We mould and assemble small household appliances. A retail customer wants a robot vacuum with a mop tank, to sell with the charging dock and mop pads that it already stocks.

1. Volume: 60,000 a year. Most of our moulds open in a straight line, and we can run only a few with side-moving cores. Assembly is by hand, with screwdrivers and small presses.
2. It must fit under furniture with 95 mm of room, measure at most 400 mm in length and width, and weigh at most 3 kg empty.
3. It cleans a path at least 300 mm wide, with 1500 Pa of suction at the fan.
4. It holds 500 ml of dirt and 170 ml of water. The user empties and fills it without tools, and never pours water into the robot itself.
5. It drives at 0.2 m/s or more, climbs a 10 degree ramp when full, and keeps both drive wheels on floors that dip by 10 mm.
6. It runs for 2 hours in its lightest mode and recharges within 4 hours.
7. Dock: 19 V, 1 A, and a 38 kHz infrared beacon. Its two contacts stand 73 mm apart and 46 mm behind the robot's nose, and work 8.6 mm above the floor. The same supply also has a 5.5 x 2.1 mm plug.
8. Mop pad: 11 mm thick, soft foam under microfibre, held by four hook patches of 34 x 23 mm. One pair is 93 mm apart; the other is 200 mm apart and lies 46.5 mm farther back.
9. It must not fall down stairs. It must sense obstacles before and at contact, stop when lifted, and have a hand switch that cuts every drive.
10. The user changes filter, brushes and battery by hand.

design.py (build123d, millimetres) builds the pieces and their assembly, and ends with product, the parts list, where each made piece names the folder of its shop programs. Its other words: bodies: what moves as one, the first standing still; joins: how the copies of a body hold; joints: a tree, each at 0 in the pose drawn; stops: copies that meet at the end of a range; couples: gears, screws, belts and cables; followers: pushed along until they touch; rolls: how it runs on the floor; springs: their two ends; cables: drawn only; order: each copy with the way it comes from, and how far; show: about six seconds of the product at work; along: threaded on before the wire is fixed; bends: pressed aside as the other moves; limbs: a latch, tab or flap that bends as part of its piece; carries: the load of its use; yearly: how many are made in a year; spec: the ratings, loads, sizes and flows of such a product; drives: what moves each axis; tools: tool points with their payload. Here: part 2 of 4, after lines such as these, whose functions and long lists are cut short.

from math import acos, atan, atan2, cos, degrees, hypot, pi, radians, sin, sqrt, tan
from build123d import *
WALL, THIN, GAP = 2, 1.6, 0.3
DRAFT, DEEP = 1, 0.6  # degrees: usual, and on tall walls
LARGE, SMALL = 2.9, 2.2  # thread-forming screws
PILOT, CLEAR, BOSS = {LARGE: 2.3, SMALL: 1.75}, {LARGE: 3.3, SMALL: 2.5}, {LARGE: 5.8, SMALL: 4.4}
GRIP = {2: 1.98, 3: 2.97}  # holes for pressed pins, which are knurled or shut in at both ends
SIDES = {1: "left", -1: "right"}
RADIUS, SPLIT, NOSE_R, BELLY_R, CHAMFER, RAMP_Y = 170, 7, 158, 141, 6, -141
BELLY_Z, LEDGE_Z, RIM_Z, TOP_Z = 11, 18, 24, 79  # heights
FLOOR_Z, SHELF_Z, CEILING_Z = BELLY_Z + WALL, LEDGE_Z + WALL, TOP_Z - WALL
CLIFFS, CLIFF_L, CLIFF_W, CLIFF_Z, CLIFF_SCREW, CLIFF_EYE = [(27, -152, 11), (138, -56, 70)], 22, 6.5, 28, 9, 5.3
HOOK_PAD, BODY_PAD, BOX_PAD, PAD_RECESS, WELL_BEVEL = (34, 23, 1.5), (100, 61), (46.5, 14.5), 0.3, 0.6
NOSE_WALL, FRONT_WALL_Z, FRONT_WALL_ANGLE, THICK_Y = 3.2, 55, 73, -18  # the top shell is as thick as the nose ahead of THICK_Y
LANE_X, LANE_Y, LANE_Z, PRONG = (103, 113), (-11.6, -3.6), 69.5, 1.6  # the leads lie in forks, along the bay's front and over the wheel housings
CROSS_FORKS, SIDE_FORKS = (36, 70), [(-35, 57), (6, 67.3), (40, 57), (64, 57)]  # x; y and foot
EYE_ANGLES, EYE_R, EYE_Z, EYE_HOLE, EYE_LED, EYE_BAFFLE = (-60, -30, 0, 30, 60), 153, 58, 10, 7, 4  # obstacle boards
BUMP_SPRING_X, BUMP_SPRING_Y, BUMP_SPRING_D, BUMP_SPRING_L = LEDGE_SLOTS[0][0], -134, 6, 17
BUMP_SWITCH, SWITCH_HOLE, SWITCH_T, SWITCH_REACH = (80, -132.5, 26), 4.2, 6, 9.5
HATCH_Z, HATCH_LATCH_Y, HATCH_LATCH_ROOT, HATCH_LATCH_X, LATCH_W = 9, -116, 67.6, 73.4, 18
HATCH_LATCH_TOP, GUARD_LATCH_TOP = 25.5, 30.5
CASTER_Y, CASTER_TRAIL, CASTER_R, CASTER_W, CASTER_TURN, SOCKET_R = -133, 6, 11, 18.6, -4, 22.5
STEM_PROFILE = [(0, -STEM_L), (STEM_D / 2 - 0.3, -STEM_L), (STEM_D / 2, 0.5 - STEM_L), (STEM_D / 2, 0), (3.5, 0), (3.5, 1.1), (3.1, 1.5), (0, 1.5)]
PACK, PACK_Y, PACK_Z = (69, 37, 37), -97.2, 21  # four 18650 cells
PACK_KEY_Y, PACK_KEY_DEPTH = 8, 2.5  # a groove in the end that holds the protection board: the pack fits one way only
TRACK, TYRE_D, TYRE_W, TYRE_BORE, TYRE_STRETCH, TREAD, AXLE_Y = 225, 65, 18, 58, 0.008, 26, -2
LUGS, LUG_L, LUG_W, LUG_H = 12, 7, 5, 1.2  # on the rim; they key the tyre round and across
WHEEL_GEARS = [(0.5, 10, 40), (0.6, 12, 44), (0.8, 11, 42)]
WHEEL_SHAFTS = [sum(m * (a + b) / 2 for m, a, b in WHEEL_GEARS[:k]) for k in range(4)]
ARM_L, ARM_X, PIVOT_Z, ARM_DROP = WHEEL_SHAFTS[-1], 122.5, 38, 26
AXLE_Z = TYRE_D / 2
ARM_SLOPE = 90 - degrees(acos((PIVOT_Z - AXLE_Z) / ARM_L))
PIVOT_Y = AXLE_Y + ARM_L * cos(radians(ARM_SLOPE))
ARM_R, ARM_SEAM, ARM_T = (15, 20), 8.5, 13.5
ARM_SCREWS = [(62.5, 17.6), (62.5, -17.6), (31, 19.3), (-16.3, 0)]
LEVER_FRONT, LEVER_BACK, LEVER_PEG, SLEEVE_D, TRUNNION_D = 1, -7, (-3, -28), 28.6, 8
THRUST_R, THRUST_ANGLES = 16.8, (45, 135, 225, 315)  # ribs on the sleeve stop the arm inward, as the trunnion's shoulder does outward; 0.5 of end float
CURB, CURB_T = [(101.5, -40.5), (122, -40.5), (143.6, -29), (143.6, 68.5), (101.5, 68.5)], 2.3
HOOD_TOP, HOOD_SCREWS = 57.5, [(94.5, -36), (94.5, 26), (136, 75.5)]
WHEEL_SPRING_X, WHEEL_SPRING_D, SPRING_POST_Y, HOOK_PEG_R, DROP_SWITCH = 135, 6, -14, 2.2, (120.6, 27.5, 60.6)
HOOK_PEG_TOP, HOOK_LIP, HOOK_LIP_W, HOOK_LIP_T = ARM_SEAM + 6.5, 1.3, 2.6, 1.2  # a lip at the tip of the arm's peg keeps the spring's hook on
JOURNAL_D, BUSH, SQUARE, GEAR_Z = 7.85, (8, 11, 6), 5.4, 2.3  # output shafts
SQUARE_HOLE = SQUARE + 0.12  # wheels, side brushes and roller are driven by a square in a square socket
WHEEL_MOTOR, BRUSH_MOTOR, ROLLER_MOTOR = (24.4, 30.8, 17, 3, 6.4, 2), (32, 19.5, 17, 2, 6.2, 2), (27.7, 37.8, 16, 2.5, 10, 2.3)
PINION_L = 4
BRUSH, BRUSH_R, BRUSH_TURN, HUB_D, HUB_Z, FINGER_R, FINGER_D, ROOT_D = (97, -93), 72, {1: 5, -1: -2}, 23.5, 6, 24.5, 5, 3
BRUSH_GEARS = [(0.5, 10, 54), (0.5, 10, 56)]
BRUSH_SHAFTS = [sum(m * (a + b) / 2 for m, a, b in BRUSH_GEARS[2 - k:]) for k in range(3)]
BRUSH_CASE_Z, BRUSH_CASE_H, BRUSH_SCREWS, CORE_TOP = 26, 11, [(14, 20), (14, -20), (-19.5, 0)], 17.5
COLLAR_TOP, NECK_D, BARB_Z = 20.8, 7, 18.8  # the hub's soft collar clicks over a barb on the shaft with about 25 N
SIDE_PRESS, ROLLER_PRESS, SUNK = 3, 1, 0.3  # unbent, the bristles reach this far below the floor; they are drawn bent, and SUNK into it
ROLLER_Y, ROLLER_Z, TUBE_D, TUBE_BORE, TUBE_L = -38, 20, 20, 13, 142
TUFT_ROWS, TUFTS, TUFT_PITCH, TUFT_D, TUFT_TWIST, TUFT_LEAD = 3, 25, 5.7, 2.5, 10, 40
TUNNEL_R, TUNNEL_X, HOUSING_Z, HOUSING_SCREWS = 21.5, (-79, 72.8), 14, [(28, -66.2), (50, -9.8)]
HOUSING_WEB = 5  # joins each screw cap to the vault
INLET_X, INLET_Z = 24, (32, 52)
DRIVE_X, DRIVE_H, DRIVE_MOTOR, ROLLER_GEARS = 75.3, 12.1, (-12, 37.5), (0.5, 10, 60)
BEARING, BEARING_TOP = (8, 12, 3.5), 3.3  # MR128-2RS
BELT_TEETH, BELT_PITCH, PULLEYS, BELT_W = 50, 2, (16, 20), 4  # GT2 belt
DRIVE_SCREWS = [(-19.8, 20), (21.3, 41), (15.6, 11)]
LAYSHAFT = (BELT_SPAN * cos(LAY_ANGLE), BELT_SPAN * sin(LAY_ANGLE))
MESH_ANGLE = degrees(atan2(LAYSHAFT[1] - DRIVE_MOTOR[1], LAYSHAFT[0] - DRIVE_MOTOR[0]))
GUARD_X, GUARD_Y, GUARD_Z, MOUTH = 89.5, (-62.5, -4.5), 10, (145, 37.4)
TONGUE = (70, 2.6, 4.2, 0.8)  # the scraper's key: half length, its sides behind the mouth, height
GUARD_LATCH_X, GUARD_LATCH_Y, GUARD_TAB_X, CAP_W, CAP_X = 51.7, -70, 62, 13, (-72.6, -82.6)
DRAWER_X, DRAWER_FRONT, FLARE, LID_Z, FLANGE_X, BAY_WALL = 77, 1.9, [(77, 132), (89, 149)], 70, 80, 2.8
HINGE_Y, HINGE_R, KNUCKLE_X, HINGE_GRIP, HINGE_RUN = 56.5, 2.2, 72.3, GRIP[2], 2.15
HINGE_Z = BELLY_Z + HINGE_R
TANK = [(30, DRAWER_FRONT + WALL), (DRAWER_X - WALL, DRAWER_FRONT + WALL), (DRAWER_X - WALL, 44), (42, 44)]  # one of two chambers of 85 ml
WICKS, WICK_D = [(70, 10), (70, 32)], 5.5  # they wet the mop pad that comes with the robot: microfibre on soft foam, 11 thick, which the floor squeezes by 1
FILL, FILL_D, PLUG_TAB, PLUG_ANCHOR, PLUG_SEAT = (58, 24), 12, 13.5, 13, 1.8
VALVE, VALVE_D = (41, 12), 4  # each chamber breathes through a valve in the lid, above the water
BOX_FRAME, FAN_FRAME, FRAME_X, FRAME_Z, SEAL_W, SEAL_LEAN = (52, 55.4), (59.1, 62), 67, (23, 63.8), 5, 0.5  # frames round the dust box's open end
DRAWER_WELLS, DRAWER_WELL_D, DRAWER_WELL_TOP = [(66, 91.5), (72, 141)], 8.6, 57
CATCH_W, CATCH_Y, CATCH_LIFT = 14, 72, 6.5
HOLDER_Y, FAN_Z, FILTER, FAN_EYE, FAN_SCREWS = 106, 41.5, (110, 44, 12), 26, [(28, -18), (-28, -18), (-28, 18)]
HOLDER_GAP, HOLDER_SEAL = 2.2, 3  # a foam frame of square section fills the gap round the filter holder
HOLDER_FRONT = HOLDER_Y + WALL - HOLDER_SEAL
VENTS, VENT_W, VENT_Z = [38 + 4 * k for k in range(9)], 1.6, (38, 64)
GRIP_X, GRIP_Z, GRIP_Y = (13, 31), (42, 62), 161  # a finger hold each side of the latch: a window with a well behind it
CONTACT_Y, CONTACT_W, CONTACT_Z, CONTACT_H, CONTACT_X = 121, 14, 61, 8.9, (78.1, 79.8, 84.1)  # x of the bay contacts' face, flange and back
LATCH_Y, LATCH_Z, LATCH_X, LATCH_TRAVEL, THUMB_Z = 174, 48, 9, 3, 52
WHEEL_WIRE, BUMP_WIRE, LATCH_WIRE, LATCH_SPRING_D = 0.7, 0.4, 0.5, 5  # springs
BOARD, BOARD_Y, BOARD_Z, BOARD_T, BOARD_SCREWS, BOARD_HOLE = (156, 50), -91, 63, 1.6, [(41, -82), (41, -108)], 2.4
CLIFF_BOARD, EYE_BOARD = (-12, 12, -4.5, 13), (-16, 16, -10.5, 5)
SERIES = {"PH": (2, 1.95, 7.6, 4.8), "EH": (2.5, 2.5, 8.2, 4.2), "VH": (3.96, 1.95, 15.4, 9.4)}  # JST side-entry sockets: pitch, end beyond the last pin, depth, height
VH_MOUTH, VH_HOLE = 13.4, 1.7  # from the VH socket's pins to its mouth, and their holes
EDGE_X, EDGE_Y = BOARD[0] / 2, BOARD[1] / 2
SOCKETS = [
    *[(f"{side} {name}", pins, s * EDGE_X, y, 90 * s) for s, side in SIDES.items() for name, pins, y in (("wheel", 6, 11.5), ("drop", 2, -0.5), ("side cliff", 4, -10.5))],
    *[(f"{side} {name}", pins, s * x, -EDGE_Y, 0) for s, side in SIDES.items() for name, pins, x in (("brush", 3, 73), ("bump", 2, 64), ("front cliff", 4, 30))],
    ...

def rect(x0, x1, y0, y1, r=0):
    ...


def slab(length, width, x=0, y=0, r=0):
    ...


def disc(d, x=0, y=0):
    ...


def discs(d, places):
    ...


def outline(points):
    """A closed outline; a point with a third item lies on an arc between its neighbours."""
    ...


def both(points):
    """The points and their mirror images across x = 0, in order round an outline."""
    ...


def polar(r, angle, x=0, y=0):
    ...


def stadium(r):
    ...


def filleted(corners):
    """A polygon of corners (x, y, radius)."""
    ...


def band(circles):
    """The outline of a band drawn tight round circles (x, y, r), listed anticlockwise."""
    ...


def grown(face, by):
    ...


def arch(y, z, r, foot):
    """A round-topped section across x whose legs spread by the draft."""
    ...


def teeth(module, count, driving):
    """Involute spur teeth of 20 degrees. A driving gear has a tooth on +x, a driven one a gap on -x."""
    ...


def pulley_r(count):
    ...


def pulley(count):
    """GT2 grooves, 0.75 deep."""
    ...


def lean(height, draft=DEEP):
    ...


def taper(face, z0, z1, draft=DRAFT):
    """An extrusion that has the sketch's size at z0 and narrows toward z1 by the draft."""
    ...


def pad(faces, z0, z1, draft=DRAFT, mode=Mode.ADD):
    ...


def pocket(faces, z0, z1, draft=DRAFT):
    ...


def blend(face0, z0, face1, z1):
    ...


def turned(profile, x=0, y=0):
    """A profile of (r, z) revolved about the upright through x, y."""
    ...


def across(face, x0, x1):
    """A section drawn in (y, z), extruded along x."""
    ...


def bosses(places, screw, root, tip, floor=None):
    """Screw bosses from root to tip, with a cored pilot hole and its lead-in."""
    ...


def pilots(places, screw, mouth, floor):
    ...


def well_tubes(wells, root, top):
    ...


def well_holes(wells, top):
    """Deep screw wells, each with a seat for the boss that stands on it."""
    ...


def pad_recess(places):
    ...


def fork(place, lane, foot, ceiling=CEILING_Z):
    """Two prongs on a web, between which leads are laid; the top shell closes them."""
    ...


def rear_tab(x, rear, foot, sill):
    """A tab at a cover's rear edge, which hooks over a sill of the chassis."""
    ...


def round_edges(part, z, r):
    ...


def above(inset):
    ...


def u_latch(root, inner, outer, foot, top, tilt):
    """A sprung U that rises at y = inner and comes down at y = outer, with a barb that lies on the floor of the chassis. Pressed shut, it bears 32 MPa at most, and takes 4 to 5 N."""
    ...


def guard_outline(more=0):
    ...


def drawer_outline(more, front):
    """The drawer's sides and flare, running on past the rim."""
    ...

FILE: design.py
def make_caster_roller():
    half, end_r = CASTER_W / 2, CASTER_R - 1.7
    with BuildPart() as part:
        add(turned([(1.7, -half), (3.2, -half), (3.4, -1), (end_r - 1.6, -1), (end_r - 1.4, -half + 0.3), (end_r, -half + 0.3), (CASTER_R - 0.5, -half / 2, "arc"), (CASTER_R, 0), (1.6, 0)]))
        mirror(about=Plane.XY)
    return part.part


def make_caster_stem():
    with BuildPart() as part:
        add(turned(STEM_PROFILE))
    return part.part


# ---------------------------------------------------------------- wheel modules
# An arm's frame: x from the pivot to the axle, z outward, y down on the left side.

def arm_outline(less=0):
    return band([(0, 0, ARM_R[0] - less), (ARM_L, 0, ARM_R[1] - less)])


def motor_seat(motor, x, y, z0, z1, turn=0):
    pocket([disc(motor[4] + 0.2, x, y)] + [disc(motor[3] + 0.3, *polar(motor[2] / 2, turn + a, x, y)) for a in (90, 270)], z0, z1, 0)


def bush_seat(top):
    """A boss with a chamfered seat for an output bush."""
    low, r = top - BUSH[2], BUSH[1] / 2 - 0.03
    pad(disc(BUSH[1] + 3.4), 0, low)
    pad(disc(BUSH[1] + 3.4), 0, top)
    add(turned([(0, low), (r, low), (r, low + 2.8), (r + 0.04, top - 0.4), (r + 0.3, top), (0, top)]), mode=Mode.SUBTRACT)


def make_left_arm_case():
    pins = [(x, 0) for x in WHEEL_SHAFTS[1:3]]
    peg, lip_z = Pos(*LEVER_PEG), HOOK_PEG_TOP - HOOK_LIP_T
    with BuildPart() as part:
        pad([arm_outline(), *discs(5, ARM_SCREWS)], ARM_SEAM, 0)
        pad(rect(LEVER_BACK, LEVER_FRONT, LEVER_PEG[1] - 3, -10, 1), ARM_SEAM, ARM_SEAM - 3.4)
        add(turned([(0, ARM_SEAM), (HOOK_PEG_R, ARM_SEAM), (HOOK_PEG_R - 0.1, HOOK_PEG_TOP), (0, HOOK_PEG_TOP)], *LEVER_PEG))  # for the spring
        pad(disc(4.2, *LEVER_PEG), ARM_SEAM - 3, -3.6)  # for the drop switch
        pad(peg * rect(-HOOK_PEG_R - HOOK_LIP, 0, -HOOK_LIP_W / 2, HOOK_LIP_W / 2), lip_z, HOOK_PEG_TOP)
        notch = taper(peg * slab(5, HOOK_LIP_W, -2.5), lip_z, -4, -DEEP)  # the lip is moulded through it
        add(notch - taper(peg * disc(2 * HOOK_PEG_R - 0.3), lip_z, -4, DEEP), mode=Mode.SUBTRACT)
        pad([Rot(0, 0, a) * rect(13, THRUST_R, -1, 1) for a in THRUST_ANGLES], ARM_SEAM, CURB[0][0] + 0.05 - ARM_X, DEEP)
        pocket(arm_outline(THIN), ARM_SEAM, THIN)
        pad(disc(SLEEVE_D + 0.4), 0, -24, DEEP)
        pocket(disc(WHEEL_MOTOR[0] + 0.2), 0, -24, -DEEP)
        pad(discs(4.4, pins), THIN, GEAR_Z - 0.2)
        pad(disc(4.4, *pins[1]), 0, -1.2)
        pad(discs(6.2, motor_taps(WHEEL_MOTOR)), THIN, WALL)
        pocket(discs(GRIP[2], pins), 0, GEAR_Z, 0)
        with Locations((ARM_L, 0)):
            bush_seat(GEAR_Z - 0.2)
        motor_seat(WHEEL_MOTOR, 0, 0, 0, WALL)
        pilots(ARM_SCREWS, SMALL, ARM_SEAM, 1.2)
    return part.part


def make_right_arm_case():
    with BuildPart() as part:
        add(make_left_arm_case())
        mirror(about=Plane.XZ, mode=Mode.REPLACE)
    return part.part


def make_left_arm_cover():
    pins, inside = [(x, 0) for x in WHEEL_SHAFTS[1:3]], ARM_T - THIN
    shoulder = CURB[2][0] - ARM_X - 0.1
    with BuildPart() as part:
        pad(arm_outline(), ARM_SEAM, ARM_T)
        round_edges(part, ARM_T, 0.8)
        pad(discs(5, ARM_SCREWS), ARM_SEAM, ARM_SEAM + 3)
        pocket(discs(4.6, ARM_SCREWS), ARM_SEAM + 3, ARM_T + 1, -DRAFT)
        pocket(arm_outline(THIN + 0.1), ARM_SEAM, inside)
        pad(discs(4.6, pins), ARM_T, 15.3)
        pad(disc(7, ARM_L), ARM_T, 19.5)
        add(turned([(0, ARM_T), (6, ARM_T), (5.85, shoulder), (TRUNNION_D / 2, shoulder), (TRUNNION_D / 2 - 0.04, shoulder + 2.7), (TRUNNION_D / 2 - 0.4, shoulder + 3.1), (0, shoulder + 3.1)]))
        add(turned([(0, inside), (4.2, inside), (4.05, shoulder - THIN), (2.3, shoulder - THIN), (2.2, shoulder + 1.5), (0, shoulder + 1.5)]), mode=Mode.SUBTRACT)
        pocket(discs(2.1, pins), inside, 14.1, 0)
        pocket(disc(GRIP[3], ARM_L), inside, 18, 0)
        pocket(discs(CLEAR[SMALL], ARM_SCREWS), ARM_SEAM, ARM_T, 0)
    return part.part


def make_right_arm_cover():
    with BuildPart() as part:
        add(make_left_arm_cover())
        mirror(about=Plane.XZ, mode=Mode.REPLACE)
    return part.part


def gear_wheel(stage, z0, z1, hub_d, web=1.6):
    """The driven gear of a stage, dished from z0 down to a web at z1."""
    module, _, count = stage
    pad(teeth(module, count, False), z0, z1, 0)
    pocket((disc(module * (count - 3.2) - 3.2) - disc(hub_d)).face(), z0, z1 - web if z1 > z0 else z1 + web, 3)


def cluster(driven, driving, wheel_w, height):
    with BuildPart() as part:
        gear_wheel(driven, 0, wheel_w, 5)
        pad(teeth(*driving[:2], True), wheel_w, height, 0)
        pocket(disc(2.12), 0, height, 0)
    return part.part


def make_first_gear():
    return cluster(*WHEEL_GEARS[:2], 3.8, 9.4)


def make_second_gear():
    return cluster(*WHEEL_GEARS[1:], 3.8, 9.4)


def output_shaft(top, shoulder, tip, lead_in=0):
    """A journal for the bush, a lead-in cone if it has one, and a driving square beyond."""
    pad(disc(JOURNAL_D), top, shoulder + lead_in, 0)
    if lead_in:
        pad(disc(JOURNAL_D), shoulder + lead_in, shoulder, 14)
    pad(slab(SQUARE, SQUARE, r=0.6), shoulder, tip + 0.5, DEEP)
    pad(slab(SQUARE - 2 * lean(shoulder - tip - 0.5), SQUARE - 2 * lean(shoulder - tip - 0.5), r=0.6), tip + 0.5, tip, 30)


def square_socket(mouth, floor):
    pocket(slab(SQUARE_HOLE, SQUARE_HOLE, r=0.6), mouth, floor, DEEP)
    pocket(slab(SQUARE_HOLE + 0.6, SQUARE_HOLE + 0.6, r=0.9), mouth, mouth - 0.5, 35)


def make_axle_gear():
    with BuildPart() as part:
        gear_wheel(WHEEL_GEARS[2], GEAR_Z + 4.5, GEAR_Z, 7.2, 2)
        pad(disc(7), GEAR_Z, ARM_T - THIN - 0.2)
        output_shaft(GEAR_Z, -4.3, -14.1)
        pocket(disc(3.3), ARM_T, 5.6, DEEP)
        pocket(disc(2.2), 5.6, 1.2)
        pilots([(0, 0)], LARGE, -14.1, 0)
    return part.part


def rim_lugs(more=0):
    return [Rot(0, 0, 360 * (k + 0.5) / LUGS) * rect(TYRE_BORE / 2 - 1, TYRE_BORE / 2 + LUG_H + more, -LUG_L / 2 - more, LUG_L / 2 + more) for k in range(LUGS)]


def make_wheel():
    r, hub_top, middle = TYRE_BORE / 2, ARM_X - 4.3 - (TRACK - TYRE_W) / 2, TYRE_W / 2
    edge = r - lean(middle)
    with BuildPart() as part:
        add(turned([(0, 2.8), (3.3, 2.8), (3.4, 0), (r - 0.6, 0), (edge, 0.5), (r, middle), (edge, TYRE_W - 0.5), (r - 0.6, TYRE_W), (r - 1.9, TYRE_W), (r - 2.2, WALL),
                    (5.6, WALL), (5.3, hub_top), (0, hub_top)]))
        for u in SIDES:
            pad(rim_lugs(), middle, middle + u * LUG_W / 2)
        pad([Rot(0, 0, 60 * k) * rect(5, r - 1.5, -0.7, 0.7) for k in range(6)], WALL, 12, DEEP)
        square_socket(hub_top, 4.8)
        pocket(disc(CLEAR[LARGE]), 2, 5, 0)
    return part.part


def make_tyre():
    r, bore, width, depth = TYRE_D / 2, (1 - TYRE_STRETCH) * TYRE_BORE / 2, TYRE_W, 0.9
    half, shoulder = width / 2, 4
    groove = lambda z: [(r, z - 0.35), (r - depth, z - 0.25), (r - depth, z + 0.25), (r, z + 0.35)]
    chevron = outline([(-1.2, -shoulder), (-0.4, -shoulder), (1.4, 0), (-0.4, shoulder), (-1.2, shoulder), (0.6, 0)])
    with BuildPart() as part:
        add(turned([(bore, -half), (r - 0.8, -half), (r, 0.8 - half), *groove(-shoulder), *groove(0), *groove(shoulder), (r, half - 0.8), (r - 0.8, half), (bore, half)]))
        pocket(rim_lugs(0.05), -LUG_W / 2 - 0.05, LUG_W / 2 + 0.05, 0)
        sipes = [Plane.YZ * taper(chevron, r - depth + 0.2, r + 1, 0)]
        sipes += [Rot(0, 0, 180 / TREAD) * Plane.YZ.location * taper(rect(-0.9, 0.9, s * shoulder, s * width), r - depth - 0.2, r + 1, 0) for s in SIDES]
        with PolarLocations(0, TREAD):
            add(sipes, mode=Mode.SUBTRACT)
    return part.part


def lever_peg(swing=0):
    """y and z of the spring's peg on the arm."""
    a, (u, v) = radians(ARM_SLOPE + swing), LEVER_PEG
    return (PIVOT_Y - u * cos(a) + v * sin(a), PIVOT_Z - u * sin(a) - v * cos(a))


def make_left_wheel_housing():
    roof, fender_r, fender_x = HOOD_TOP - WALL, TYRE_D / 2 + 2.5, (TRACK + TYRE_W) / 2 + 1.5
    inner, dropped = grown(outline(CURB), GAP), radians(ARM_SLOPE + ARM_DROP)
    slot_front = PIVOT_Y - (LEVER_FRONT + (HOOD_TOP - PIVOT_Z) * sin(dropped)) / cos(dropped)
    switch_x, switch_y, switch_z = DROP_SWITCH
    fender = lambda more: across(disc(2 * (fender_r + more), AXLE_Y, AXLE_Z), 90, 130) & taper(rect(CURB[0][0] + 0.3 - more, fender_x + more, -60, 60), roof - 1 + more / 2, 80)
    with BuildPart() as part:
        pad(grown(inner, 1.7), PIVOT_Z, HOOD_TOP)
        add(fender(THIN))
        pad([band([(x, y, 3.5), (x + 5.8, y, 3.5)]) for x, y in HOOD_SCREWS[:2]] + [band([(*HOOD_SCREWS[2], 3.5), (HOOD_SCREWS[2][0], HOOD_SCREWS[2][1] - 5.8, 3.5)])], PIVOT_Z, PIVOT_Z + 2.5)
        pocket(inner, PIVOT_Z, roof)
        add(fender(0), mode=Mode.SUBTRACT)
        pad(rect(ARM_X + 4, ARM_X + ARM_T - 1, AXLE_Y - 1, AXLE_Y + 1), roof, AXLE_Z + ARM_R[1])  # the arm's upper stop
        pad(disc(2 * HOOK_PEG_R - 0.25, WHEEL_SPRING_X, SPRING_POST_Y), CEILING_Z - 0.5, HOOD_TOP, -DEEP)
        pad(disc(5.6, WHEEL_SPRING_X, SPRING_POST_Y), HOOD_TOP, lever_peg()[1] - 3.3)
        pad(slab(1.6, 8, WHEEL_SPRING_X, SPRING_POST_Y + 5), HOOD_TOP, lever_peg()[1] - 4)
        for y, foot in SIDE_FORKS:
            fork(Pos(0, y), LANE_X, foot, TOP_Z - NOSE_WALL if y < THICK_Y else CEILING_Z)
        bosses([(switch_x - SWITCH_HOLE, switch_y)], SMALL, HOOD_TOP, switch_z, roof - 1)
        pad(disc(3.6, switch_x + SWITCH_HOLE, switch_y), switch_z, HOOD_TOP, -DEEP)
        pad(disc(2.1, switch_x + SWITCH_HOLE, switch_y), switch_z, switch_z + 3)
        pocket(rect(ARM_X - 4, ARM_X + ARM_SEAM + 7, slot_front, PIVOT_Y + 6), HOOD_TOP, roof - 1)
        add([across(disc(SLEEVE_D + 0.3, PIVOT_Y, PIVOT_Z), 97, 104), across(disc(TRUNNION_D + 0.3, PIVOT_Y, PIVOT_Z), 142, 148)], mode=Mode.SUBTRACT)
        pocket(discs(CLEAR[LARGE], HOOD_SCREWS), PIVOT_Z, PIVOT_Z + 3, 0)
    return part.part


def make_right_wheel_housing():
    with BuildPart() as part:
        add(make_left_wheel_housing())
        mirror(about=Plane.YZ, mode=Mode.REPLACE)
    return part.part


# ---------------------------------------------------------------- side brushes
# A gearcase's frame: the brush's shaft is the z axis, and x points to the motor.

def brush_case_outline(less=0):
    return band([(0, 0, 16.6 - less), (BRUSH_SHAFTS[2], 0, 16.6 - less)])


def brush_lugs():
    return [band([(x, y, 3), (x * 0.9 + 1.4, y * 0.8, 3.1)]) if y else band([(x, y, 3), (x + 4, y, 3.1)]) for x, y in BRUSH_SCREWS]


def make_brush_gearcase():
    with BuildPart() as part:
        pad(brush_case_outline(), BRUSH_CASE_H, 0)
        pad(brush_lugs(), BRUSH_CASE_H, BRUSH_CASE_H - WALL)
        pocket(brush_case_outline(THIN), BRUSH_CASE_H, THIN)
        pad(disc(4.4, BRUSH_SHAFTS[1]), 0, -2.7)
        pad(disc(4.4, BRUSH_SHAFTS[1]), THIN, GEAR_Z - 0.2)
        pocket(disc(GRIP[2], BRUSH_SHAFTS[1]), GEAR_Z, -1.5, 0)
        bush_seat(GEAR_Z - 0.2)
        pocket(discs(CLEAR[SMALL], BRUSH_SCREWS), 0, BRUSH_CASE_H, 0)
    return part.part


def make_brush_gear_lid():
    top = BRUSH_CASE_H + THIN
    with BuildPart() as part:
        pad([brush_case_outline(), *brush_lugs()], BRUSH_CASE_H, top)
        pad((brush_case_outline(THIN + 0.15) - brush_case_outline(THIN + 1.35)).face(), BRUSH_CASE_H, BRUSH_CASE_H - 1.2, 5)
        pad(disc(4.4, BRUSH_SHAFTS[1]), BRUSH_CASE_H, 9.5)
        pad(disc(3.9), BRUSH_CASE_H, -1.8, DEEP)
        pocket([disc(2.1, BRUSH_SHAFTS[1]), *discs(CLEAR[SMALL], BRUSH_SCREWS)], 9, top, 0)
        motor_seat(BRUSH_MOTOR, BRUSH_SHAFTS[2], 0, BRUSH_CASE_H, top)
    return part.part


def make_brush_idler():
    return cluster(*BRUSH_GEARS, 3, 7)


def brush_gear_blank():
    with BuildPart() as part:
        gear_wheel(BRUSH_GEARS[1], GEAR_Z + 3, GEAR_Z, 8)
        output_shaft(GEAR_Z, CORE_TOP - BRUSH_CASE_Z, -15, BARB_Z - CORE_TOP)
        pocket(disc(4.1), GEAR_Z + 3, -2, DEEP)
        pocket(disc(2.4), -2, -15, DEEP)
    return part.part


def neck_groove(reach=JOURNAL_D):
    """The groove behind the barb, and the ring of steel that forms it."""
    low, high, r = BARB_Z - BRUSH_CASE_Z, COLLAR_TOP + 0.3 - BRUSH_CASE_Z, JOURNAL_D / 2
    return turned([(NECK_D / 2, low + 0.4), (r, low), (reach, low), (reach, high), (r, high), (NECK_D / 2, high - 0.3)])


def make_brush_gear():
    with BuildPart() as part:
        add(brush_gear_blank())
        add(neck_groove(), mode=Mode.SUBTRACT)
    return part.part


def make_felt_washer():
    with BuildPart() as part:
        with BuildSketch():
            Circle(7.2)
            Circle(JOURNAL_D / 2, mode=Mode.SUBTRACT)
        extrude(amount=1)
    return part.part


def brush_core_blank():
    with BuildPart() as part:
        pad(band([(*polar(6, a), 2.4) for a in (60, 180, 300)]), 8, 10)
        pad(disc(10), 9, CORE_TOP)
    return part.part


def make_brush_core():
    with BuildPart() as part:
        add(brush_core_blank())
        pocket(slab(SQUARE_HOLE, SQUARE_HOLE, r=0.6), CORE_TOP, 10.6, DEEP)
    return part.part


def tuft_root(reach=FINGER_R + 2):
    return across(disc(ROOT_D, 0, HUB_Z), FINGER_R - 6, reach)


def make_brush_hub():
    r, lip, bore = HUB_D / 2, NECK_D / 2 + 0.02, JOURNAL_D / 2 + 0.04
    with BuildPart() as part:
        add(turned([(0, 2.8), (4.5, 2.8), (8.6, 3.7, "arc"), (r, HUB_Z), (r - 0.4, 12), (6.7, 14), (6.5, COLLAR_TOP),
                    (bore, COLLAR_TOP), (lip, COLLAR_TOP - 0.7), (lip, BARB_Z + 0.42), (bore, BARB_Z), (bore, CORE_TOP), (0, CORE_TOP)]))
        with PolarLocations(0, 3):
            add(across(disc(FINGER_D - 0.4, 0, HUB_Z), 6, FINGER_R))
            add(across(disc(FINGER_D + 0.4, 0, HUB_Z), FINGER_R - 7, FINGER_R - 0.6))
            add(tuft_root(), mode=Mode.SUBTRACT)
        add(brush_core_blank(), mode=Mode.SUBTRACT)
    return part.part


def make_side_tuft():
    """It leaves the finger aimed below the floor, which bends its outer half up."""
    start, tip_r = FINGER_R + 1.5, 1.05
    with BuildPart() as part:
        add(tuft_root())
        for k in range(-2, 3):
            foot, tip = Vector(start, 0.35 * k, HUB_Z), Vector(BRUSH_R - 0.2 - 0.3 * (k % 2), 2.2 * k, tip_r - SUNK + 0.1 * (k % 2))
            knee = (foot + tip - Vector(0, 0, SIDE_PRESS - SUNK)) / 2
            add(Solid.make_cone(0.75 - 0.02 * k, 0.95, (knee - foot).length + 0.5, Plane(foot, z_dir=knee - foot)))
            add(Solid.make_cone(0.84, tip_r, (tip - knee).length, Plane(knee, z_dir=tip - knee)))
    return part.part


# ---------------------------------------------------------------- roller

def tuft_places():
    """Place along the tube and angle round it of every tuft: three rows, each a V."""
    half = TUFTS // 2
    return [(k * TUFT_PITCH, -90 - TUFT_LEAD + 360 / TUFT_ROWS * row + TUFT_TWIST * abs(k)) for row in range(TUFT_ROWS) for k in range(-half, half + 1)]


def tuft_frame(z, angle):
    return Location(Plane((0, 0, z), (0, 0, 1), (*polar(1, angle), 0)))


def make_roller_tube():
    with BuildPart() as part:
        with BuildSketch():
            Circle(TUBE_D / 2)
            Circle(TUBE_BORE / 2, mode=Mode.SUBTRACT)
        extrude(amount=TUBE_L / 2, both=True)
        hole = taper(disc(TUFT_D), 5, TUBE_D, 0)
        add([tuft_frame(*place) * hole for place in tuft_places()], mode=Mode.SUBTRACT)
    return part.part


def make_roller_tuft():  # every tuft is drawn as short as the floor bends it
    root, tip = TUFT_D / 2 + 0.03, ROLLER_Z + SUNK - 0.05
    with BuildPart() as part:
        add(turned([(0, 7), (root, 7), (root, TUBE_D / 2 + 0.2), (2.6, tip - 0.75), (1.6, tip), (0, tip)]))
    return part.part


def roller_end():
    r = TUBE_BORE / 2 - 0.03
    add(turned([(0, -7), (r - 0.5, -7), (r - 0.07, -6.4), (r, 0), (TUBE_D / 2 + 1, 0), (TUBE_D / 2 + 0.9, 1.2), (0, 1.2)]))


def make_drive_end():
    with BuildPart() as part:
        roller_end()
        square_socket(1.2, -5.2)
    return part.part


def make_idle_end():
    with BuildPart() as part:
        roller_end()
        pocket((disc(9.6) - disc(6.2)).face(), -7, -0.6)
        pocket(disc(GRIP[3]), 1.2, -4.8, 0)
    return part.part


def make_roller_cap():
    length = CAP_X[0] - CAP_X[1]
    with BuildPart() as part:
        pad(outline([(CAP_W / 2, -CAP_W / 2), (CAP_W / 2, 0), (0, CAP_W / 2, "arc"), (-CAP_W / 2, 0), (-CAP_W / 2, -CAP_W / 2)]), 0, length, DEEP)
        pocket(disc(5.94), 0, 6, 0)
        pocket(disc(5), 6, length - THIN)
    return part.part


def roller_tunnel():
    """The roller housing before its end wall is cored"""
    (x0, x1), roof = TUNNEL_X, INLET_Z[1]
    vault = lambda more: across(arch(ROLLER_Y, ROLLER_Z, TUNNEL_R + more, HOUSING_Z), -90, 90) & taper(rect(x0 - more, x1 + more, -80, 0), HOUSING_Z, 60, DEEP)
    caps = both(HOUSING_SCREWS)
    with BuildPart() as part:
        add(vault(WALL))
        pad(rect(x1 - 1, x1 + WALL, ROLLER_Y - TUNNEL_R - 1.8, ROLLER_Y + TUNNEL_R + 1.8), HOUSING_Z, 43, DEEP)
        pad(rect(x1 - 1, x1 + WALL, ROLLER_Y + 8, ROLLER_Y + TUNNEL_R + 3.2), HOUSING_Z, 66, DEEP)
        pad(rect(-INLET_X - 4.2, INLET_X + 4.2, ROLLER_Y - 2, -BAY_WALL - 0.1), HOUSING_Z, roof + WALL, DEEP)
        pad(discs(10, caps) + [rect(x - HOUSING_WEB / 2, x + HOUSING_WEB / 2, y, ROLLER_Y) for x, y in caps], HOUSING_Z, 24)
        add(vault(0), mode=Mode.SUBTRACT)
        pocket(rect(-INLET_X - 2.2, INLET_X + 2.2, ROLLER_Y, 5), HOUSING_Z, roof, DEEP)
        pad(rect(-INLET_X, INLET_X, -4.2, -0.6), roof, roof + WALL - 0.2)
        pad(rect(-INLET_X + 0.1, INLET_X - 0.1, -2.6, -0.62), roof + 1, LID_Z - 0.1, DEEP)
        pocket(discs(BOSS[LARGE] + 0.3, caps), 22, HOUSING_Z, -DRAFT)
        pocket(discs(CLEAR[LARGE], caps), 21, 25, 0)
        add(across(arch(ROLLER_Y, ROLLER_Z, CAP_W / 2 + 0.05, HOUSING_Z - 1), x0 - 5, x0 + 2), mode=Mode.SUBTRACT)
        add(across(arch(ROLLER_Y, ROLLER_Z, BUSH[1] / 2 + 1.8, HOUSING_Z - 1), x1 - 2, x1 + 5), mode=Mode.SUBTRACT)
    return part.part

def drive_screw_holes():
    return [across(disc(CLEAR[SMALL], ROLLER_Y + u, ROLLER_Z + v), TUNNEL_X[1] - 1.5, 130) for u, v in DRIVE_SCREWS[:2]]


def make_roller_housing():
    with BuildPart() as part:
        add(roller_tunnel())
        add(drive_screw_holes(), mode=Mode.SUBTRACT)
    return part.part


def fin_faces(v):
    """x of the two faces of the housing's end wall, at height v over the roller."""
    less = lean(ROLLER_Z + v - HOUSING_Z)
    return (TUNNEL_X[1] - 1 + less, TUNNEL_X[1] + WALL - less)


def drive_outline(less=0):
    return band([(0, 0, 8.8 - less), (*LAYSHAFT, 17.8 - less), (*DRIVE_MOTOR, 13.5 - less)])


def make_roller_gearcase():
    with BuildPart() as part:
        pad([drive_outline(), *discs(5, DRIVE_SCREWS)], DRIVE_H, 0)
        for u, v in DRIVE_SCREWS[:2]:
            pad(disc(4.4, u, v), 0, fin_faces(v)[1] - DRIVE_X)
        pocket(drive_outline(1.4), DRIVE_H, 1.5)
        pad(disc(6, *LAYSHAFT), 1.5, 4)
        pocket(disc(GRIP[3], *LAYSHAFT), 4, 1.4, 0)
        # The bearing's seat, behind a close collar that keeps hair off its seal
        r, floor = BEARING[1] / 2, BEARING_TOP - BEARING[2]
        pad(disc(BUSH[1] + 3.4), 0, -2.7)
        pad(disc(BEARING[1] + 3.4), 1.5, BEARING_TOP)
        seat = [(0, -2.7), (4.3, -2.7), (4.35, floor - 0.5), (r - 0.6, floor - 0.5), (r - 0.58, floor), (r - 0.02, floor), (r - 0.02, BEARING_TOP - 0.4), (r + 0.3, BEARING_TOP), (0, BEARING_TOP)]
        add(turned(seat), mode=Mode.SUBTRACT)
        motor_seat(ROLLER_MOTOR, *DRIVE_MOTOR, 0, 1.5, MESH_ANGLE)
        pilots(DRIVE_SCREWS, SMALL, DRIVE_H, 6.5)
        for u, v in DRIVE_SCREWS[:2]:
            pilots([(u, v)], SMALL, fin_faces(v)[1] - DRIVE_X, 5.5)
    return part.part


def make_roller_gear_cover():
    top = DRIVE_H + 1.5
    with BuildPart() as part:
        pad([drive_outline(), *discs(5, DRIVE_SCREWS)], DRIVE_H, top)
        pad(disc(5.5), DRIVE_H, 6, DEEP)
        pad(disc(6, *LAYSHAFT), top, top + 1.2)
        pocket(disc(2.6), top, 7.4)
        pocket([disc(3.1, *LAYSHAFT), *discs(CLEAR[SMALL], DRIVE_SCREWS)], DRIVE_H, top, 0)
    return part.part


def make_lay_gear():
    with BuildPart() as part:
        gear_wheel(ROLLER_GEARS, 11.7, 8.7, 6.4)
        pad(disc(6), 10, 11.9)
        pad(pulley(PULLEYS[0]), 8.7, 4.2, 0)
        pocket(disc(3.12), 4, 12, 0)
    return part.part


def make_roller_pulley():
    with BuildPart() as part:
        pad(disc(13.8), 3.5, 4.3)
        pad(pulley(PULLEYS[1]), 4.3, 8.8, 0)
        pad(disc(8.6), 8.8, DRIVE_H - 0.2)
        output_shaft(3.5, TUBE_L / 2 + 1.3 - DRIVE_X, -7.8)
        pad(disc(BEARING[0] + 0.03), 3.5, BEARING_TOP - BEARING[2] + 0.6, 0)
        pad(disc(BEARING[0] + 0.03), BEARING_TOP - BEARING[2] + 0.6, BEARING_TOP - BEARING[2], 8)
        pad(disc(BEARING[0] + 1.2), 3.5, BEARING_TOP)
        pocket(disc(5.7), DRIVE_H, 5.4, DEEP)
        pocket(disc(2.8), 5.4, -7.8, DEEP)
    return part.part


def scraper_tongue():
    rear = ROLLER_Y + MOUTH[1] / 2
    return rect(-TONGUE[0], TONGUE[0], rear + TONGUE[1], rear + TONGUE[2])


def make_guard():
    top, rear = GUARD_Z + WALL, GUARD_Y[1]
    with BuildPart() as part:
        pad(guard_outline(), GUARD_Z, top)
        pocket(rect(-100, 100, rear - 0.05, 10), top, GUARD_Z, -5)
        pocket(slab(*MOUTH, 0, ROLLER_Y), GUARD_Z, top, -30)
        pocket(rect(DRIVE_X - 0.5, 100, ROLLER_Y - 5, ROLLER_Y + 5), top, top - 0.9)  # room for the gearcase
        pocket(grown(scraper_tongue(), 0.05), GUARD_Z, GUARD_Z + TONGUE[3] + 0.05)
        for s in SIDES:
            add(Pos(s * GUARD_LATCH_X, 0) * u_latch(GUARD_Y[0] + 0.7, GUARD_Y[0] + 0.25, GUARD_LATCH_Y, GUARD_Z, GUARD_LATCH_TOP, 3))
            pocket(slab(LATCH_W + 1, 3.6, s * GUARD_LATCH_X, GUARD_Y[0] + 2.6), GUARD_Z, GUARD_Z + 0.6, 20)
            rear_tab(s * GUARD_TAB_X, rear, top, HOUSING_Z + 0.15)
        pad([rect(CAP_X[1] + 2, CAP_X[1] + 3.6, ROLLER_Y - 5, ROLLER_Y + 5), rect(CAP_X[1] + 6, CAP_X[1] + 7.6, ROLLER_Y - 5, ROLLER_Y + 5)], top, ROLLER_Z - CAP_W / 2)  # holds the roller's cap
        pad(rect(CAP_X[1] - 2, CAP_X[1] - 0.2, ROLLER_Y - 4, ROLLER_Y + 4), top, ROLLER_Z - 3)
    return part.part


def make_scraper():
    """A rubber lip that leans under the roller and wipes the floor, with a wing at each end; its foot is keyed and glued under the guard."""
    rear, x = ROLLER_Y + MOUTH[1] / 2, MOUTH[0] / 2
    line = lambda y0, y1: outline(both([(x, rear + y0), (x + 11.5, rear + y0 - 6.5), (x + 11.5 + (y1 - y0) * 0.5, rear + y0 - 6.5 + (y1 - y0) * 0.87), (x + (y1 - y0) * 0.27, rear + y1)]))
    with BuildPart() as part:
        add(blend(line(0.2, 2.3), GUARD_Z, line(-2.2, -1.3), 0))
        pad(line(1, 6), GUARD_Z, GUARD_Z - 1)
        pad(scraper_tongue(), GUARD_Z, GUARD_Z + TONGUE[3])
        pocket([slab(1, 10, s * slit, rear) for s in SIDES for slit in (39, x - 1)], 0, GUARD_Z - 2, 1)
    return part.part


# ---------------------------------------------------------------- drawer

def seal_face(y, z):
    """Where a sealing face lies at a height: both lean forward alike, so the gasket is squeezed by a quarter all round."""
    return y - lean(z - BELLY_Z, SEAL_LEAN)


def seal_frame(faces):
    """A sill and two jambs between the drawer's walls; the lid brings the lintel."""
    pad(rect(-DRAWER_X + 0.5, DRAWER_X - 0.5, *faces), BELLY_Z, LID_Z, SEAL_LEAN)
    pocket(rect(-FRAME_X, FRAME_X, faces[0] - 1, faces[1] + 1), FRAME_Z[0], LID_Z + 1, -DEEP)


def seal_lintel(faces):
    pad(rect(-FRAME_X - 0.35, FRAME_X + 0.35, *(seal_face(y, FRAME_Z[1]) for y in faces)), LID_Z, FRAME_Z[1], SEAL_LEAN)


def dust_box_blank():
    side = DRAWER_X - WALL
    with BuildPart() as part:
        pad(filleted(both([(DRAWER_X, DRAWER_FRONT, 2), (DRAWER_X, HINGE_Y - 0.45, 0)])), BELLY_Z, LID_Z, -DEEP)
        pocket([outline(TANK), outline(both(TANK)[4:]), outline(both([(TANK[0][0] - 2.9, TANK[0][1]), (TANK[3][0] - 2.1, TANK[3][1] + 2.8), (side, TANK[3][1] + 2.8), (side, 60)]))], FLOOR_Z, LID_Z, -DEEP)
        pocket(slab(2 * INLET_X, 10), INLET_Z[0], LID_Z, -DEEP)
        seal_frame(BOX_FRAME)
        add(across(outline([(HINGE_Y - 3, BELLY_Z), (HINGE_Y, BELLY_Z), (HINGE_Y + HINGE_R, HINGE_Z, "arc"), (HINGE_Y, HINGE_Z + HINGE_R), (HINGE_Y - 3, FLOOR_Z)]), -KNUCKLE_X - 1, KNUCKLE_X + 1))
        pocket([rect(s * KNUCKLE_X, s * 80, HINGE_Y - HINGE_R - 0.4, 60) for s in SIDES], BELLY_Z, HINGE_Z + HINGE_R + 0.4)
        pocket(slab(2 * KNUCKLE_X - 1, 0.9, 0, HINGE_Y - 4.2), BELLY_Z, BELLY_Z + 0.4, 10)
        pocket((slab(3.4, 8, 2.9 - DRAWER_X, HINGE_Y - 9.5) - disc(1.4, 2.9 - DRAWER_X, HINGE_Y - 8)).face(), BELLY_Z, BELLY_Z + 0.3, 10)
        pad_recess(both([BOX_PAD]))
        pad(discs(WICK_D + 2.4, both(WICKS)), FLOOR_Z, FLOOR_Z + 3)
        pocket(discs(WICK_D, both(WICKS)), BELLY_Z, FLOOR_Z + 3, 0)
    return part.part


def hinge_holes(d):
    return [across(disc(d, HINGE_Y, HINGE_Z), s * (DRAWER_X - 12.3), s * 130) for s in SIDES]


def make_dust_box():
    with BuildPart() as part:
        add(dust_box_blank())
        add(hinge_holes(HINGE_RUN), mode=Mode.SUBTRACT)
    return part.part


def make_dust_box_lid():
    top, fills = LID_Z + WALL, both([FILL])
    with BuildPart() as part:
        pad(rect(-FLANGE_X, FLANGE_X, DRAWER_FRONT - 0.6, HINGE_Y - 0.1), top, LID_Z)
        pad(rect(-INLET_X + 0.1, INLET_X - 0.1, DRAWER_FRONT - 0.5, DRAWER_FRONT + WALL), LID_Z, INLET_Z[1], DEEP)
        seal_lintel(BOX_FRAME)
        rims = [outline(TANK), outline(both(TANK)[4:])]
        pad([(grown(rim, 0.6) - grown(rim, -0.85)).face() for rim in rims], LID_Z, LID_Z - 2, 3)  # shear joints, drawn as welded; their 0.3 of melt is left out
        pad(rect(-CATCH_W / 2, CATCH_W / 2, HINGE_Y - 2, CATCH_Y + 5), top, top - 1.5)
        add(blend(rect(-6, 6, CATCH_Y, CATCH_Y + 3), top - 1.5, rect(-5.9, 5.9, CATCH_Y + 0.02, CATCH_Y + 0.8), top - 2.85))
        # Each plug lies in a recess, with a scoop for the finger under its tab
        for x, y in fills:
            front, floor = TANK[0][1] + 0.3, top - PLUG_SEAT
            pad(rect(x - 10.2, x + 10.2, front, TANK[2][1] - 0.3), LID_Z, floor - 1.8)
            pad(rect(x - 7.6, x + 7.6, front + 0.2, y - 6.8), floor - 1.8, floor - 3.8)
            pad(disc(FILL_D + 3.2, x, y), floor - 1.8, LID_Z - 4)
            pocket(rect(x - 8.6, x + 8.6, y - PLUG_TAB - 4.2, y + PLUG_ANCHOR + 3.5, 2.5), top, floor)
            pocket(rect(x - 6, x + 6, y - PLUG_TAB - 4, y - 8.6, 1.5), floor, floor - 2.2)
            add(turned([(0, floor), (FILL_D / 2 + 0.3, floor), (FILL_D / 2, floor - 0.5), (FILL_D / 2 - 0.04, LID_Z - 4), (0, LID_Z - 4)], x, y), mode=Mode.SUBTRACT)
            pocket(disc(3, x, y + PLUG_ANCHOR), floor, LID_Z - 4)
        pad(discs(VALVE_D + 5, both([VALVE])), LID_Z, LID_Z - 1)
        pocket(discs(VALVE_D + 2.6, both([VALVE])), top, top - 1)
        pocket(discs(VALVE_D - 0.2, both([VALVE])), top - 1, LID_Z - 1)
    return part.part


def make_fill_plug():
    """It seals on one narrow bead, is peeled up by its tab and stays on its strap."""
    r = FILL_D / 2
    shank = [(r - 0.15, 0), (r - 0.15, -1.8), (r + 0.2, -2.2), (r + 0.2, -2.6), (r - 0.15, -3), (r - 0.6, -4.5)]
    stud = [(0, 1.5), (2.4, 1.5), (2.5, 0), (1.6, 0), (1.6, -1.85), (2, -1.85), (2, -2.3), (1.1, -4), (0, -4)]
    with BuildPart() as part:
        pad(rect(-4, 4, -PLUG_TAB, -r, 2), 0, 1.4)
        pad(rect(-1.5, 1.5, r, PLUG_ANCHOR), 0, 1)
        add(turned([(0, -3), (r - 1.7, -3), (r - 1.6, 1.7), (7.3, 1.7), (7.5, 0), *shank, (0, -4.5)]))
        add(turned(stud, 0, PLUG_ANCHOR))
    return part.part


def make_inlet_flap():
    with BuildPart() as part:
        pad(slab(2 * INLET_X + 4, INLET_Z[1] - INLET_Z[0] + 10, 0, 3, 2), 0, 0.5, 0)
    return part.part


def make_inlet_gasket():
    height = INLET_Z[1] - INLET_Z[0]
    with BuildPart() as part:
        pad((slab(2 * INLET_X + 10, height + 10, r=3) - slab(2 * INLET_X + 1, height + 1, r=1)).face(), 0, 3, 0)
    return part.part


def make_box_gasket():
    width, height = 2 * FRAME_X, FRAME_Z[1] - FRAME_Z[0]
    with BuildPart() as part:
        pad((slab(width + 2 * SEAL_W, height + 2 * SEAL_W, r=1) - slab(width, height, r=1)).face(), 0, SEAL_W, 0)
    return part.part


def fan_housing_plan(less, front):
    return (drawer_outline(-less, front) & stadium(RADIUS - 0.6 - less)).face()


def fan_housing_blank():
    wells = both([(x, y, DRAWER_WELL_D) for x, y in DRAWER_WELLS])
    side, root = DRAWER_X - WALL, BELLY_Z + 1
    with BuildPart() as part:
        # Screw wells; then grooves for the filter holder, the finger wells and the latch's guide
        well_tubes(wells, root, DRAWER_WELL_TOP)
        pad([rect(s * (side - 5), s * (side + 1.4), y, y + 2.3) for s in SIDES for y in (HOLDER_FRONT - 2.4, HOLDER_Y + WALL + 0.1)], root, LID_Z - 6, DEEP)
        pad([slab(2 * side - 6, 1.4, 0, y) for y in (HOLDER_FRONT - 0.85, HOLDER_Y + WALL + 0.85)], root, FLOOR_Z + HOLDER_GAP + 1.5)
        pad([(rect(s * (GRIP_X[0] - 3.4), s * (GRIP_X[1] + 3.6), GRIP_Y - 2.7, 180) & stadium(RADIUS - 0.8)).face() for s in SIDES], root, LID_Z - 0.2, DEEP)
        pad(rect(-LATCH_X - 2.4, LATCH_X + 2.4, LATCH_Y - 8.4, LATCH_Y + 1.6), root, LID_Z - 0.2, DEEP)
        pocket(rect(-LATCH_X + 0.1, LATCH_X - 0.1, LATCH_Y - 5.9, LATCH_Y + 3), root, LID_Z, -0.5)
        pocket([rect(s * (GRIP_X[0] - 1.1), s * (GRIP_X[1] + 1), GRIP_Y, 180) for s in SIDES], root, LID_Z, -0.5)
        pad([rect(s * (LATCH_X - 1.6), s * (LATCH_X + 0.9), LATCH_Y - 0.2, LATCH_Y + 1.5) for s in SIDES], root, LATCH_Z + 8, 0.5)
        pad(disc(3.7, 0, LATCH_Y - 3), root, LATCH_Z - LATCH_TRAVEL - 5, DEEP)
        add(above(1), mode=Mode.INTERSECT)
        with BuildPart() as shell:
            pad(fan_housing_plan(0, HINGE_Y - 2), BELLY_Z, LID_Z, -DEEP)
            pocket(slab(200, 20, 0, HINGE_Y - 10.3), BELLY_Z, LID_Z, -DEEP)
            add(above(0), mode=Mode.INTERSECT)
            add(above(WALL) & taper(fan_housing_plan(WALL, 50), BELLY_Z, LID_Z, -DEEP), mode=Mode.SUBTRACT)
            pocket(rect(-KNUCKLE_X - 0.3, KNUCKLE_X + 0.3, 50, FAN_FRAME[0] + 1), BELLY_Z, FLOOR_Z + 1, -DRAFT)
        ear = across(outline([(HINGE_Y + 4, BELLY_Z), (HINGE_Y - 0.5, BELLY_Z), (HINGE_Y - HINGE_R, HINGE_Z, "arc"), (HINGE_Y, HINGE_Z + HINGE_R), (HINGE_Y + 4, HINGE_Z + HINGE_R - 1)]), -80, 80)
        add((ear & taper(slab(2 * DRAWER_X, 200), BELLY_Z, 20, -DEEP)) - taper(slab(2 * KNUCKLE_X + 0.8, 200), BELLY_Z, 20, -DRAFT))
        seat = outline([(FAN_FRAME[0], BELLY_Z), (FAN_FRAME[0] + 1, BELLY_Z), (FAN_FRAME[0] + 1, LID_Z), (seal_face(FAN_FRAME[0], LID_Z), LID_Z)])
        add(across(seat, -80, 80) & taper(slab(2 * KNUCKLE_X, 200), BELLY_Z, LID_Z, SEAL_LEAN))
        seal_frame(FAN_FRAME)
        well_holes(wells, DRAWER_WELL_TOP)
        pocket(rect(-7.2, 7.2, LATCH_Y - 1, 180), THUMB_Z - LATCH_TRAVEL, LID_Z + 1, -DEEP)
        pocket(slab(8, CONTACT_W + 0.2, DRAWER_X, CONTACT_Y), CONTACT_Z, LID_Z + 1, -DRAFT)
    return part.part


def rear_openings():
    """The exhaust slots and the finger windows, as the blades that are drawn out backward"""
    openings = [(x - VENT_W / 2, x + VENT_W / 2, *VENT_Z, 0.7) for x in VENTS] + [(*GRIP_X, *GRIP_Z, 3)]
    inside = lambda x: SPLIT + sqrt((RADIUS - 0.6 - WALL) ** 2 - x**2) - 0.5
    return [Plane.XZ * taper(rect(s * x0, s * x1, z0, z1, r), -inside(x1), -200, -0.5) for s in SIDES for x0, x1, z0, z1, r in openings]


def make_fan_housing():
    with BuildPart() as part:
        add(fan_housing_blank())
        add(hinge_holes(HINGE_GRIP) + rear_openings(), mode=Mode.SUBTRACT)
    return part.part


def make_fan_lid():
    top, half = LID_Z + WALL, CATCH_W / 2 + 0.5
    with BuildPart() as part:
        pad((fan_housing_plan(-0.6, HINGE_Y + 0.1) + rect(-FLANGE_X, FLANGE_X, HINGE_Y + 0.1, 135)).face(), LID_Z, top)
        seal_lintel(FAN_FRAME)
        pad(rect(-half - WALL, half + WALL, FAN_FRAME[0] + 1, CATCH_Y + 11), LID_Z, LID_Z - 2.8)
        pocket(rect(-half - 0.1, half + 0.1, 50, FAN_FRAME[0] + 0.5), top, LID_Z)
        pocket(rect(-half, half, 50, CATCH_Y + 9), top, top - 1.6)
        pocket(rect(-half + 0.3, half - 0.3, CATCH_Y - 0.1, CATCH_Y + 8.7), top, top - 3.1)
        pad([slab(140, 1.4, 0, y) for y in (HOLDER_FRONT - 0.8, HOLDER_Y + WALL + 0.8)], LID_Z, LID_Z - HOLDER_GAP - 1.3)
        lip = DRAWER_X - WALL + lean(LID_Z - BELLY_Z) - 0.05  # lies inside the walls of the dust chamber
        pad([rect(s * (lip - 1.3), s * lip, FAN_FRAME[1], HOLDER_FRONT - 1.5) for s in SIDES], LID_Z, LID_Z - 2.5)
        bosses(both(DRAWER_WELLS), LARGE, LID_Z, DRAWER_WELL_TOP)
        pocket(rect(-5.3, 5.3, LATCH_Y - 3.9, LATCH_Y + 0.1), LID_Z, top, -DRAFT)
    return part.part


def make_drawer_latch():
    """Its frame: x across, y up from its foot, z forward from its back."""
    height, thumb = LID_Z - LATCH_Z, THUMB_Z - LATCH_Z
    with BuildPart() as part:
        for z in (0, 6):
            pad(rect(-LATCH_X, LATCH_X, 0, height), 1.9, z)
        pocket([rect(s * 0.8, s * (LATCH_X - THIN), THIN, height - THIN) for s in SIDES], 6, THIN)
        pad(rect(-7, 7, thumb, thumb + 5, 1), 0, -3.2)  # a ledge for the finger
        pocket([rect(s * 0.9, s * 5.4, thumb + THIN, thumb + 5 - THIN) for s in SIDES], THIN, -THIN)
        add(across(outline([(height - 1, 0), (height + 4.6, 0), (height + 4.55, 0.8), (height + 1.6, 3.8), (height - 1, 3.8)]), -6, 6) & (taper(slab(10, 100), 1.9, 5) + taper(slab(10, 100), 1.9, 0)))
        pad(rect(-1.3, 1.3, -4, 1), 1.9, 4.1)
    return part.part


def holder_corners(more=0):
    """The bulkhead's outline, which follows the draft of the housing's walls."""
    gap = HOLDER_GAP - more
    corner = lambda z: (DRAWER_X - WALL + lean(z - BELLY_Z) - gap, z - FAN_Z, 0.5)
    return both([corner(FLOOR_Z + gap), corner(LID_Z - gap)])


def make_holder_gasket():
    with BuildPart() as part:
        pad((filleted(holder_corners(HOLDER_SEAL)) - filleted(holder_corners())).face(), 0, HOLDER_SEAL, 0)
    return part.part


def make_filter_holder():
    """Its frame: x across, y up from the fan's axis, z forward from its back."""
    length, height, depth = FILTER
    with BuildPart() as part:
        pad(filleted(holder_corners()), 0, HOLDER_SEAL)
        pocket(filleted(holder_corners(-1.4)), HOLDER_SEAL, WALL)
        pad(slab(length + 3.8, height + 3.8, r=2), WALL, WALL + depth + 7, DEEP)
        pocket(slab(length - 0.3, height - 0.3, r=0.3), WALL, 30, -DEEP)
        pad([Rot(0, 0, a) * rect(FAN_EYE / 2 + 2, reach, -0.7, 0.7) for a, reach in ((0, 55), (180, 55), (90, 22), (270, 22))], WALL, WALL + 3)
        bosses(FAN_SCREWS, SMALL, 0, -7)
        pocket(disc(FAN_EYE), 0, WALL, -20)
    return part.part


def make_sponge_filter():
    with BuildPart() as part:
        pad(slab(FILTER[0] + 1.4, FILTER[1] + 1.4, r=1), 0, 4, 0)
    return part.part


def make_fan_gasket():
    with BuildPart() as part:
        pad((disc(FAN_EYE + 12) - disc(FAN_EYE + 1)).face(), 0, 3, 0)
    return part.part


# ---------------------------------------------------------------- boards

def bare_board(size, holes, power_pins=()):
    with BuildPart() as part:
        pad(rect(*size), 0, BOARD_T, 0)
        pocket(discs(BOARD_HOLE, holes) + discs(VH_HOLE, power_pins), 0, BOARD_T, 0)
    return part.part


def board_holes():
    return [(x, y - BOARD_Y) for x, y in both(BOARD_SCREWS)]


def make_main_board():
    x, y = next((x, y) for name, _, x, y, _ in SOCKETS if name == "switch")
    power_pins = [(x + s * SERIES["VH"][0] / 2, y - VH_MOUTH) for s in SIDES]
    return bare_board((-EDGE_X, EDGE_X, -EDGE_Y, EDGE_Y), board_holes(), power_pins)


def make_cliff_board():
    return bare_board(CLIFF_BOARD, [(0, CLIFF_SCREW)])


def make_obstacle_board():
    return bare_board(EYE_BOARD, [(s * EYE_HOLE, 0) for s in SIDES])


# ---------------------------------------------------------------- springs and bought parts

def tube(bore, d, length):
    with BuildPart() as part:
        pad((disc(d) - disc(bore)).face(), 0, length, 0)
    return part.part


WHEEL_SPRING_SPAN = lever_peg()[0] - SPRING_POST_Y + 2 * HOOK_PEG_R  # inside its hooks, which lie round the far sides of post and peg
WHEEL_SPRING_L = WHEEL_SPRING_SPAN - 4 * HOOK_PEG_R  # it is drawn without them, between post and peg


def make_wheel_spring():
    return tube(WHEEL_SPRING_D - 2 * WHEEL_WIRE, WHEEL_SPRING_D, WHEEL_SPRING_L)


def make_bumper_spring():
    return tube(BUMP_SPRING_D - 2 * BUMP_WIRE, BUMP_SPRING_D, BUMP_SPRING_L)


def make_latch_spring():
    return tube(LATCH_SPRING_D - 2 * LATCH_WIRE, LATCH_SPRING_D, LATCH_Z - SHELF_Z)


def make_screw(d, length, tapping=True):
    """A pan head screw with a cross recess."""
    r, k = (round(0.95 * d, 2), 0.83 * d) if tapping else ({2: 2, 2.5: 2.5, 3: 2.8}[d], 0.8 * d)
    point = [(0.1 * d, -length), (d / 2, 0.8 * d - length)] if tapping else [(0.38 * d, -length), (d / 2, 0.12 * d - length)]
    with BuildPart() as part:
        add(turned([(0, -length), *point, (d / 2, 0), (r, 0), (r, 0.55 * k), (0.65 * r, k), (0, k)]))
        pocket([slab(d, 0.24 * d), slab(0.24 * d, d)], k, 0.45 * k, 0)
    return part.part


def make_pin(d, length):
    with BuildPart() as part:
        Cylinder(d / 2, length, align=(Align.CENTER, Align.CENTER, Align.MIN))
        chamfer(part.edges().filter_by(GeomType.CIRCLE), 0.1 * d)
    return part.part


def make_hinge_pin():  # knurled 0.2 over size at the outer end, drawn plain
    return make_pin(2, 12)


def make_roller_pin():  # knurled 0.2 over size where it is pressed in, drawn plain
    return make_pin(3, 12)


def make_caster_axle():  # knurled 0.2 over size at the end that goes in last, drawn plain
    return make_pin(3, 28)


def motor_taps(motor):
    return [(0, s * motor[2] / 2) for s in SIDES]


def make_motor(motor):
    d, length, _, screw, nose, shaft = motor
    with BuildPart() as part:
        add(turned([(0, 1.5), (nose / 2, 1.5), (nose / 2, 0), (d / 2 - 0.6, 0), (d / 2, -0.6), (d / 2, -length), (3, -length), (3, -length - 1), (0, -length - 1)]))
        pad([slab(0.6, 2.4, s * (d / 2 - 3), 0) for s in SIDES], -length, -length - 2, 0)
        pocket(discs(screw, motor_taps(motor)), 0, -3.5, 0)
        pocket(disc(shaft + 0.04), 2, -length - 2, 0)
    return part.part


def make_motor_shaft(motor, nose, tail):
    with BuildPart() as part:
        pad(disc(motor[5]), nose, -motor[1] - tail, 0)
    return part.part


def make_pinion(motor):
    with BuildPart() as part:
        pad(teeth(*WHEEL_GEARS[0][:2], True), 0, PINION_L, 0)
        pocket(disc(motor[5] - 0.02), 0, PINION_L, 0)
    return part.part


def make_encoder_board():
    with BuildPart() as part:
        pad((disc(22) - disc(7)).face(), 0, -1.2, 0)
        pad([Rot(0, 0, a) * slab(1.5, 4, 8.4) for a in (135, 225)], -1.2, -4.2, 0)
    return part.part


def make_belt():
    loop = lambda more: band([(0, 0, pulley_r(PULLEYS[1]) + more), (*LAYSHAFT, pulley_r(PULLEYS[0]) + more)])
    with BuildPart() as part:
        pad((loop(0.65) - loop(0)).face(), 0, BELT_W, 0)  # its teeth lie in the grooves
    return part.part


def make_switch():
    """A detector switch that lies on z = 0; its plunger points to -y."""
    with BuildPart() as part:
        pad(slab(13, 9), 0, SWITCH_T, 0)
        pocket([disc(2.3, s * SWITCH_HOLE) for s in SIDES], 0, SWITCH_T, 0)
        pad([slab(0.8, 3, x, 6) for x in (-2, 2)], 2.7, 3.3, 0)
        add(Pos(0, 0, SWITCH_T / 2) * Solid.make_box(2.6, 7.6, 2.6).moved(Pos(-1.3, -4.5, -1.3)), mode=Mode.SUBTRACT)
    return part.part


def make_plunger():
    with BuildPart() as part:
        pad(rect(-1.25, 1.25, -SWITCH_REACH, -1.4, 1.2), SWITCH_T / 2 - 1.25, SWITCH_T / 2 + 1.25, 0)
    return part.part


def make_block(length, width, height, r=0):
    with BuildPart() as part:
        pad(slab(length, width, r=r), 0, height, 0)
    return part.part


def make_key():
    with BuildPart() as part:
        pad(slab(6, 6), 0, 3.5, 0)
        pocket(disc(3.55), 3.5, 1.7, 0)
    return part.part


def make_socket(pins, series="PH"):
    """A side-entry socket with its keyed plug; the mouth is at y = 0 and faces -y."""
    pitch, end, depth, height = SERIES[series]
    half = pitch * (pins - 1) / 2 + end
    with BuildPart() as part:
        pad(rect(-half, half, 0, depth), 0, height, 0)
        pad(rect(0.2 - half, half - 0.2, -2, 0), 0.4, height - 0.2, 0)
    return part.part


def make_battery():
    length, width, height = PACK
    with BuildPart() as part:
        add(across(slab(width, height, 0, height / 2, 9.2), -length / 2, length / 2))
        pocket(slab(2 * PACK_KEY_DEPTH, 4, length / 2, PACK_KEY_Y), 0, height, 0)
    return part.part
